**Hand-over after the visit to a data-centre fit-out firm**

They want a toolless rack mounting clip set: a clip that stays on the rack rail by itself, with fasteners tightened by hand. Today they use cage nuts and screws, which cost them time, skinned fingers and dropped screws.

**Use**
- One set holds one side of a device one unit high. One person fits it: one hand supports the device's body, the other does the fastening.
- Devices fitted this way weigh up to 15 kg. Once tightened, a set should carry 200 kg of static weight.
- Fitting and removal by hand only, with a thumb push of 20 N at most. Somebody will still use a spanner, so each fastening point must stand 2 N m.
- The mounting should help to earth the device: under 0.1 ohm from ear to rail.
- Indoors, 10 to 45 °C.

**What it must fit**
- 19-inch racks to EIA-310 / IEC 60297. Each unit is 44.45 mm high and has three 9.5 mm square holes; the outer two are 31.75 mm apart, the third midway.
- Steel rails 1.5 to 2 mm thick. The rail's inner edge is 7.1 to 7.55 mm from the holes' centre line. The two hole rows are 465 mm apart.
- Device ears 1.5 to 3 mm thick, with slots 7 mm high and 10 mm wide.
- Sets in neighbouring units must not clash. Device bodies 440 mm wide must pass between the rails.
- At most 30 mm behind the rail, and 25 mm in front of the ear because of rack doors.
- At most 25 g a set, as packs of 50 go by post.

**Business**
- 500,000 sets a year. It competes with very cheap hardware, so cost matters a great deal.
- The maker presses springs and cold-forms small fasteners. Its bending tools fold the full width of a strip and can't skip a tab lying across the bend line. Hand labour is limited to loading and packing.

The designer's answer:

**What the brief comes down to**

The fitter has one free hand, so the clip must hold itself on the rail and the device must rest on something before any fastener is tight. Once tightened, a set must carry 200 × 9.81 = 1,960 N, or 981 N at each of two fastening points. A 15 kg device puts about 74 N on each side while it is being fitted. The spring should only hold the clip in place; the weight needs its own path.

**Decisions**

1. **Studs on the rail, nuts in the hand.** Threaded holes with thumbscrews would make the fitter hold 15 kg in line with the holes while starting a screw. Two studs, 31.75 mm apart in the outer holes, take the ear at once. The middle hole is left for the latch.

2. **Clip from behind, latched round the rail's edge.** A fixed hook grips the outer side of the middle hole. A sprung tongue rides over the rail's inner edge and drops into the same hole from the front. It closes round a bar only 2.35 to 2.8 mm wide (7.1 or 7.55, less 4.75).

3. **A folded spring.** The tongue has to travel about 8 mm. A straight strip 0.35 mm thick, kept to 810 MPa (0.6 of a yield near 1,350 MPa), needs √(1.5 × 200,000 × 0.35 × 8 / 810) = 32 mm of free length. That breaks the 30 mm limit behind the rail, and there are only 20 mm between the bosses. So a 22.2 mm leg runs back, turns through a loop of 1.8 mm inside radius, and a 26.3 mm arm returns. Leg, loop and arm share the bending. The leg tapers from the plate's 43.2 mm to 10 mm at the loop.

4. **Strip 0.35 mm thick, stainless 420.** It is formed soft and then hardened to about 48 HRC. I estimate a 13 N push on a 2 mm rail and 760 MPa at full travel. Force goes with thickness cubed, so 0.5 mm strip would need about 38 N and reach about 1,090 MPa. Stainless stays bare, which suits earthing and avoids plating that could embrittle hardened strip.

5. **A hook that leads itself in.** Its toe reaches 4.95 mm from the plate's centre line, past the hole's side at 4.75 mm. The fitter therefore holds the clip about 0.3 mm toward the rail's inner edge, within the studs' 0.4 mm play. A toe reaching 5.3 mm would need 5.3 − 4.75 = 0.55 mm, more than that play, and wouldn't enter. Once latched, the spring pulls the clip back and the toe overlaps the rail by 4.95 + 0.4 − 4.75 = 0.6 mm. The throat is 2.5 mm at the heel and 2.6 mm at the tip, which leaves room for paint on a 2 mm rail.

6. **Collars carry the weight.** Each stud has an 8.7 mm collar in its 9.5 mm square. The hook is 7.6 mm wide and the tongue 8 mm, so the collars meet their holes before either does. The collar is 1.5 mm high, no higher than the thinnest rail, so the ear can still be clamped to the rail.

7. **Bosses take the clamp force.** An 11.6 mm boss behind the collar spans the square hole from side to side and bears on the rail at the middle of each side; the hole's corners stay uncovered. The nut squeezes ear and rail against this boss, and the thin plate stays out of the clamp. The boss is a flange of the stud, because the plate's flat is only 10 mm wide and an emboss would run into its bends.

8. **M6 studs in mild steel.** The most stressed section is the 5.3 mm neck above the collar. With a 2 mm rail and a 3 mm ear, the load acts 2 mm beyond it: 981 × 2 / 14.6 = 134 MPa in bending. A nut tightened to 2 N m pulls with about 2 / (0.2 × 0.006) = 1,670 N, which adds 1,670 / 22 = 76 MPa. Cold-headed C10C should bear the 210 MPa together, which a test must confirm.

9. **Long aluminium nuts.** They are 18 mm long and 10 mm across flats, which fingertips can hold but perhaps not tighten enough (see below), and they cover the stud's tip. A steel nut of this shape weighs about 8.2 g against 2.8 g. Two would take the set from 21 to about 32 g.

10. **Serrated holes against the spanner.** Riveting swells each stud's tail into twelve teeth about 0.7 mm deep. At 2 N m they bear about 2,000 / 2.87 / 3.0 = 230 MPa. Hardened strip is too hard for a self-clinching stud.

**Making the three pieces**

- **Clip:** progressive die from annealed strip, with leg, hook and loop folded on slides; then gas quench, temper, tumble and passivate. This asks for one thickness, rounded corners and inside radii of at least 0.55 mm. The leg's bend can't skip the hook, so the hook is first folded 150° the other way and then takes the leg's 99° too. That leaves an S at its root.
- **Stud:** cold headed in two blows, thread rolled, zinc plated. Boss and collar use about 11 mm of 5.3 mm wire, some two diameters. The thread ends one pitch before the collar.
- **Nut:** cold formed from 6061-T4 wire, pierced, tapped through, tumbled and anodised red. Both ends are alike, so it goes on either way round.
- **Bought in:** only strip and wire.

**Putting a set together**

1. Stand two studs, tips down, in a fixture at 31.75 mm.
2. Lay the hardened clip over their round tails, which enter at any angle.
3. Rivet both from behind with a flat 7.4 mm punch, which passes beside the leg.
4. Check pitch and torque on samples, and snap them onto a gauge rail.
5. Pack with two loose nuts.

**Check against the brief**

| Target | Verdict |
|---|---|
| 200 kg tightened | Missed until the nut has a better grip, as fingertips may not reach the clamp it takes; see below. Then to be tested, at about 210 MPa in the stud's neck |
| 15 kg device while fitting | To be tested; see below |
| Fitted and removed by hand, push 20 N at most | To be tested; estimated 11 to 13 N on 1.5 to 2 mm rails |
| 2 N m at each point | To be tested; 230 MPa on the teeth |
| Under 0.1 ohm | To be tested; ear to stud, clip and rail. The anodised nut is no reliable path |
| Indoors, 10 to 45 °C | Met by stainless, zinc and anodising |
| Rails 1.5 to 2 mm | Throat fits; hold to be tested, as the toe overlaps the rail by only 0.6 mm |
| Ears 1.5 to 3 mm | Met: at least 9.2 mm of thread engaged, even with the ear 0.4 mm off the rail, and the nut stops on the ear before the thread ends. The 6 mm studs pass the 7 mm slots with 1 mm to spare |
| Neighbouring units | Not shown yet, as nominal sizes clear by only 0.1 mm: 43.55 mm over the bosses leaves 0.9 mm between sets seated alike, and play can bring two sets at most 9.5 − 8.7 = 0.8 mm closer. With an 8 mm collar that would be 1.5 mm, and they could clash. The tolerances of holes, collars, bosses and stud pitch must be added up before release, and the boss's foot made smaller if they use up the 0.1 mm |
| 440 mm bodies | To be tested; about 447 mm estimated between latched clips |
| 30 mm behind the rail | Met: about 26 mm |
| 25 mm in front of the ear | Met: 18 mm |
| 25 g | Met: 21 g |
| Low cost | Not costed; material, tooling, finishing and packing must be priced at 500,000 sets a year before release |

The model doesn't have the nut's better grip yet.

**Weak spots I accept, save the nut's grip and the hold on thin rails**

- Before the nuts are on, the clip holds an estimated 44 N straight on the stud tips, but only 18 to 20 N pulled 10° inward. The hand under the device must stay there.
- An ear resting 10 mm out on one stud with 98 N would stress the plate to about 860 MPa.
- On a 1.5 mm rail the step catches only 0.3 to 0.5 mm deep. This stays open until a pull test on such a rail; if the tongue slips out, the step must be made deeper. The nuts also make the corners of the hook's notches yield once, closing the throat by about 0.1 mm.
- Toe and pad lie under the ear, which stands about 0.4 mm off the rail at the middle hole.
- The full 981 N tries to tip each stud. Holding its boss flat takes about 981 × 2.75 / 5.6 = 480 N of clamp, or some 0.6 N m on the nut, which is a lot for fingertips. With the collar resting on the hole's lower side, the boss's upper edge overlaps the rail by only 5.6 − 4.75 − 0.4 = 0.45 mm; an 8 mm collar would leave 0.1 mm. It will bed in there, and the clamp needed rises. A loose nut loses this support. Before release the nut needs a rougher or longer grip that lets fingertips reach the clamp, to be found by trial. A wider one has no room: the next unit's nut is 12.7 mm away (44.45 − 31.75), and each measures 11.5 mm over its corners.
- A round collar meets a flat hole side on a line and will bed in under high load.
- Gear that hangs far behind its ears needs rear support; the rating covers shear only.
- Rails over 2.5 mm don't fit the throat.

design.py (build123d, millimetres) builds the pieces and their assembly, and ends with product, the parts list, where each made piece names the folder of its shop programs. Its other words: joins: how the copies of a body hold; order: each copy with the way it comes from, and how far; show: about six seconds of the product at work; stands: false if it is held, hung or bolted down; mounted: what a wall, door or bench holds; set: formed after fitting; beside: lies by the product; part_of: the larger machine; limbs: a latch, tab or flap that bends as part of its piece; yearly: how many are made in a year; spec: the ratings, loads, sizes and flows of such a product; tools: tool points with their payload.

FILE: design.py
"""Toolless rack mounting clip set: a spring clip with two riveted M6 studs, and two hand nuts."""
from collections import namedtuple
from math import cos, radians, sin, sqrt, tan

from build123d import *


STUD_PITCH, RAIL_MIN = 31.75, 1.5
STUD_Y = (-STUD_PITCH / 2, STUD_PITCH / 2)
THREAD, PITCH, PITCH_D = 6, 1, 5.3  # ISO 965 M6-6g, which leaves room for the zinc

# Stud
BOSS_D, BOSS_FOOT_D, BOSS_H = 11.6, 11.8, 1.4  # a flange of the stud, as an emboss can't lie so near the plate's bends
COLLAR_D, COLLAR_H, EDGE_R = 8.7, RAIL_MIN, 0.2  # the collar's play in its hole keeps sets in neighbouring units apart
SHANK_L, RUN_OUT, TIP_CHAMFER, DIMPLE_D, DIMPLE_H = 14, 0.2, 0.7, 3.4, 0.6
TEETH, STAR_DS, STAR_R = 12, (7.5, 4.6), 0.3  # riveting swells the round tail into a serrated hole, which keeps the stud from turning
HEAD_D, HEAD_H = 7, 0.8  # riveted behind the plate by a flat 7.4 punch, which passes the leg
COLLAR_TOP = BOSS_H + COLLAR_H
THREAD_START, TIP = COLLAR_TOP + PITCH, COLLAR_TOP + SHANK_L  # the rolled thread ends one pitch before the collar
STAR = [Vector(STAR_DS[n % 2] / 2, 0).rotate(Axis.Z, n * 180 / TEETH) for n in range(2 * TEETH)]

# Clip
T, BEND_R, LOOP_R, CORNER_R = 0.35, 0.55, 1.8, 0.6
PLATE_L, PLATE_W, RIM_L = 43.2, 11.8, 1.5
LOOP_W, ARM_W, PAD_W, TONGUE_W = 10, 17.4, 16.4, 8
HOOK_W = 7.6  # narrower than a collar, so that the collars meet their holes first, and carry the device
OPENING_W, OPENING_TOP = 14.4, 2
OPENING_DEPTH = 4.6  # into the leg, from which the hook is cut
BARB_W, BARB_TIP_W, BARB_FOOT, SLIT = 2.2, 0.6, 1.3, 0.5
BARB_SHOULDER, BARB_TIP = 0.6, 0.1  # the barb lies in the lip's plane, and ends short of the bend that would take it along
WINDOW_W = BARB_W + 2 * SLIT
BARB = [(BARB_FOOT, BARB_W / 2), (BARB_SHOULDER, BARB_W / 2), (BARB_TIP, BARB_TIP_W / 2)]
BEND = BEND_R + T
PLATE_FLAT = PLATE_W / 2 - BEND

# A flange is a bend and the flat after it; its edge is a row of (along, width, corner radius)
Flange = namedtuple("Flange", "angle radius edge")


def straight(length, width, corner=0):
    return [(0, width, 0), (length, width, corner)]


def k_factor(radius):
    return 0.43 if radius <= 3 * T else 0.5


def allowance(angle, radius):
    """The length of strip that a bend takes."""
    return radians(abs(angle)) * (radius + k_factor(radius) * T)


# The spring runs back from the plate's lower edge, round the loop, and forward over the rail's edge
LEG = Flange(99, BEND_R, [(0, PLATE_L, 0), (3.4, PLATE_L, 2.5), (21.4, LOOP_W, 1), (22.2, LOOP_W, 0)])
ARM = Flange(136, LOOP_R, [(0, LOOP_W, 0), (0.8, LOOP_W, 1), (5.3, ARM_W, 1), (26.3, PAD_W, 0)])
PAD = Flange(85, BEND_R, [(0, PAD_W, 0), (1.5, PAD_W, 1), (2.3, TONGUE_W, 0.4), (2.7, TONGUE_W, 0)])
STEP = Flange(90, BEND_R, straight(0.6, TONGUE_W))
LIP = Flange(-94, BEND_R, straight(6.5, TONGUE_W, 1))
SPRING = [LEG, ARM, PAD, STEP, LIP]
RIM = Flange(90, BEND_R, straight(RIM_L, PLATE_L, 1))
# The hook is a tab of the plate's lower edge. The leg's bend crosses it too, which leaves an S at its root
FOLD_L = 0.55
FOLD = Flange(-150, BEND_R, straight(FOLD_L, HOOK_W))
SHELF = Flange(LEG.angle, BEND_R, straight(1.6, HOOK_W))
# The toe opens a little forward, to 2.6 ahead of the bosses: it leads onto the rail's face, and lies flat under the device's ear
TOE = Flange(45, BEND_R, straight(1.15, HOOK_W, CORNER_R))  # short enough to enter the hole within the collars' play
HOOK = [FOLD, SHELF, TOE]
HOOK_ROOT = PLATE_FLAT - FOLD_L - allowance(FOLD.angle, FOLD.radius)
SKEW = 7  # in the clip's own axes, arm and tongue lie wholly above the plate's middle
PLATE_FACE = Plane((0, 0, 0), x_dir=(0, 0, -1), z_dir=(1, 0, 0)).rotated((0, -SKEW, 0))

# Nut
NUT_AF, NUT_L, NUT_FACE_D, NUT_CHAMFER, NUT_MOUTH_D = 10, 18, 9.8, 30, 6.3
NUT_CORNER = NUT_AF / sqrt(3)
NUT_DROP = (NUT_CORNER - NUT_FACE_D / 2) * tan(radians(NUT_CHAMFER))


def reverse(plane):
    return Plane(plane.origin, -plane.x_dir, plane.z_dir)


def folds(plane, start, flanges):
    """For each flange of a row: the plane where its bend begins, the bend's axis, and the plane of its flat."""
    for angle, radius, edge in flanges:
        root = plane * Pos(start, 0)
        centre = Pos(0, 0, T + radius if angle > 0 else -radius)
        plane, start = Plane(root * centre * Rot(0, -angle, 0) * centre.inverse()), edge[-1][0]
        yield Plane(root), Axis((root * centre).position, plane.y_dir * (-1 if angle > 0 else 1)), plane


def make_flanges(plane, start, flanges):
    with BuildPart() as row:
        for (angle, _, edge), (root, axis, flat) in zip(flanges, folds(plane, start, flanges)):
            with BuildSketch(Plane(root.origin, root.y_dir, root.x_dir)):
                Rectangle(edge[0][1], T, align=(Align.CENTER, Align.MIN))
            revolve(axis=axis, revolution_arc=abs(angle))
            corners = [(x, -w / 2, r) for x, w, r in edge] + [(x, w / 2, r) for x, w, r in reversed(edge)]
            with BuildSketch(flat) as sketch:
                Polygon([(x, y) for x, y, _ in corners], align=None)
                for x, y, r in corners:
                    if r:
                        fillet(sketch.vertices().sort_by_distance((x, y, 0))[0], r)
            extrude(amount=T)
    return row.part


def serration():
    with BuildSketch() as star:
        Polygon(STAR, align=None)
        fillet(star.vertices(), STAR_R)
    return star.sketch


def make_clip():
    """Origin: the middle of the plate's front face; the spring stands out toward +x."""
    leg, _, _, step, lip = [flat for _, _, flat in folds(PLATE_FACE, PLATE_FLAT, SPRING)]
    with BuildPart() as clip:
        with BuildSketch(PLATE_FACE):
            Rectangle(2 * PLATE_FLAT, PLATE_L)
            with Locations([(0, y) for y in STUD_Y]):
                add(serration(), mode=Mode.SUBTRACT)
        extrude(amount=T)
        add(make_flanges(reverse(PLATE_FACE), PLATE_FLAT, [RIM]))
        add(make_flanges(PLATE_FACE, PLATE_FLAT, SPRING))
        # opening through the lower bend, with a relief on each side of the hook
        with BuildSketch(PLATE_FACE) as opening:
            with Locations((OPENING_TOP, 0)):
                Rectangle(PLATE_W, OPENING_W, align=(Align.MIN, Align.CENTER))
            Rectangle(2 * HOOK_ROOT, HOOK_W, mode=Mode.SUBTRACT)
            fillet(opening.vertices().group_by(Axis.X)[0], CORNER_R)
        extrude(amount=2 * BEND, mode=Mode.SUBTRACT)
        with BuildSketch(leg) as opening:
            Rectangle(OPENING_DEPTH, OPENING_W, align=(Align.MIN, Align.CENTER))
            fillet(opening.vertices().group_by(Axis.X)[-1], CORNER_R)
        extrude(amount=T, mode=Mode.SUBTRACT)
        add(make_flanges(PLATE_FACE, HOOK_ROOT, HOOK))
        with BuildSketch(step):
            Rectangle(2 * BEND, WINDOW_W, align=(Align.MIN, Align.CENTER))
        extrude(amount=BEND, both=True, mode=Mode.SUBTRACT)
        with BuildSketch(lip):
            Rectangle(2 * BARB_FOOT, WINDOW_W)
        extrude(amount=T, mode=Mode.SUBTRACT)
        with BuildSketch(lip):
            Polygon(BARB + [(x, -y) for x, y in reversed(BARB)], align=None)
        extrude(amount=T)
    return clip.part


def boss_line():
    """The stud's side in (r, z), from the plate over boss and collar to the start of the thread."""
    with BuildLine() as line:
        FilletPolyline((BOSS_FOOT_D / 2, 0), (BOSS_D / 2, BOSS_H), (COLLAR_D / 2, BOSS_H), (COLLAR_D / 2, COLLAR_TOP),
                       (PITCH_D / 2, COLLAR_TOP), (PITCH_D / 2, THREAD_START), radius=EDGE_R)
    return line.wire()


def make_stud():
    """Origin: the face that seats on the plate; the thread points to +z."""
    with BuildPart() as stud:
        with BuildSketch(Plane.XZ):
            with BuildLine():
                add(boss_line())
                Polyline((PITCH_D / 2, THREAD_START), (THREAD / 2, THREAD_START + RUN_OUT), (THREAD / 2, TIP - TIP_CHAMFER),
                         (THREAD / 2 - TIP_CHAMFER, TIP), (DIMPLE_D / 2, TIP), (0, TIP - DIMPLE_H), (0, 0), (BOSS_FOOT_D / 2, 0))
            make_face()
        revolve(axis=Axis.Z)
        with BuildSketch():
            add(serration())
        extrude(amount=-T)
        with Locations((0, 0, -T)):
            Cylinder(HEAD_D / 2, HEAD_H, align=(Align.CENTER, Align.CENTER, Align.MAX))
        fillet(stud.edges().sort_by(Axis.Z)[0], HEAD_H / 2)
    return stud.part


def make_nut():
    mouth = (NUT_MOUTH_D - THREAD) / 2
    with BuildPart() as nut:
        with BuildSketch(Plane.XZ):
            Polygon((NUT_MOUTH_D / 2, 0), (NUT_FACE_D / 2, 0), (NUT_CORNER, NUT_DROP), (NUT_CORNER, NUT_L - NUT_DROP), (NUT_FACE_D / 2, NUT_L),
                    (NUT_MOUTH_D / 2, NUT_L), (THREAD / 2, NUT_L - mouth), (THREAD / 2, mouth), align=None)
        revolve(axis=Axis.Z)
        with BuildSketch():
            RegularPolygon(NUT_AF / 2, 6, major_radius=False)
        extrude(amount=NUT_L, mode=Mode.INTERSECT)
    return nut.part


LEAN = LEG.angle - 90
AXIS_HEIGHT = PLATE_FLAT * cos(radians(LEAN)) + BEND * (1 + sin(radians(LEAN)))
PLATE_AT = Location((0, 0, AXIS_HEIGHT), (0, LEAN, 0))

if __name__ == "__main__":
    clip, stud, nut = make_clip(), make_stud(), make_nut()
    assembly = Compound(children=[
        PLATE_AT * Rot(0, SKEW, 0) * clip,  # Clip-1
        *[PLATE_AT * Location((0, y, 0), (0, -90, 0)) * stud for y in STUD_Y],  # Stud
        Location((-34, 13.7, 0), (0, 0, 4)) * nut,  # Nut-1
        Location((-45, -15.5, NUT_AF / 2), (90, 47, 0)) * nut,  # Nut-2
    ])

REAR = Vector(cos(radians(LEAN)), 0, -sin(radians(LEAN)))
LATCH_X, LATCH_Z = 19.5, 6.3  # on the arm, just past the loop
LATCHED = 22  # the lip has ridden over the rail's edge, and the step sits in the middle hole
PRESSED = 23  # off the rail, the lip then meets the hook
RATED_KG = 200

product = {
    "name": "Toolless rack mounting clip set",
    "yearly": 500000,
    "part_of": "19-inch rack",
    "pieces": {
        "Clip": {"folder": "clip", "material": "stainless steel 420", "finish": "stainless steel"},  # spring strip, formed soft and hardened
        "Stud": {"folder": "stud", "material": "cold-heading steel C10C", "finish": "zinc steel", "set": True,
                 "threads": [{"male": True, "d": THREAD, "pitch": PITCH, "from": [0, 0, TIP], "to": [0, 0, THREAD_START]}]},
        "Nut": {"folder": "nut", "material": "aluminium 6061-T4", "finish": "#7d1017 anodised aluminium",
                "threads": [{"male": False, "d": THREAD, "pitch": PITCH, "from": [0, 0, 0], "to": [0, 0, NUT_L]}]},
    },
    "stands": False, "mounted": ["Clip-1", "Stud-1", "Stud-2"],  # the rail holds the clip by hook and tongue, and the studs by collar and boss
    "joins": [["Stud-1", "Clip-1", "stake"], ["Stud-2", "Clip-1", "stake"]],
    "beside": ["Nut-1", "Nut-2"],  # in use they are screwed on the studs until they clamp ear and rail, and come right off again
    "limbs": [{"name": "latch", "of": "Clip-1", "box": [[-8, -ARM_W, LATCH_Z], [27, ARM_W, 18]],
               "at": [LATCH_X, 0, LATCH_Z], "axis": [0, -1, 0], "range": [0, PRESSED]}],
    "order": [{"put": ["Clip-1"]},
              {"put": ["Stud-1", "Stud-2"], "from": list(-REAR), "travel": 10},
              {"put": ["Nut-1", "Nut-2"], "from": [0, 0, 1], "travel": 30}],  # packed loose
    "show": [{"move": {"latch": angle}, "seconds": 1.5} for angle in (LATCHED, 0, LATCHED, 0)],
    "spec": {"mates": [["Clip-1", "rack 19 rail"], ["Stud-1", "M6"], ["Stud-2", "M6"], ["Nut-1", "M6"], ["Nut-2", "M6"]],
             # the lip is lifted out of its hole, and the clip is tilted off its hook before it is pulled
             "swap": {"pull": list(REAR), "grip": "Clip-1", "release": "latch", "tools": False, "undo": ["Nut-1", "Nut-2"]},
             "loads": [{"on": f"Stud-{n}", "newtons": RATED_KG * 9.81 / 2, "way": [0, -1, 0]} for n in (1, 2)],  # in a rack, -y is down
             "rated_kg": RATED_KG, "grams": 21},
}
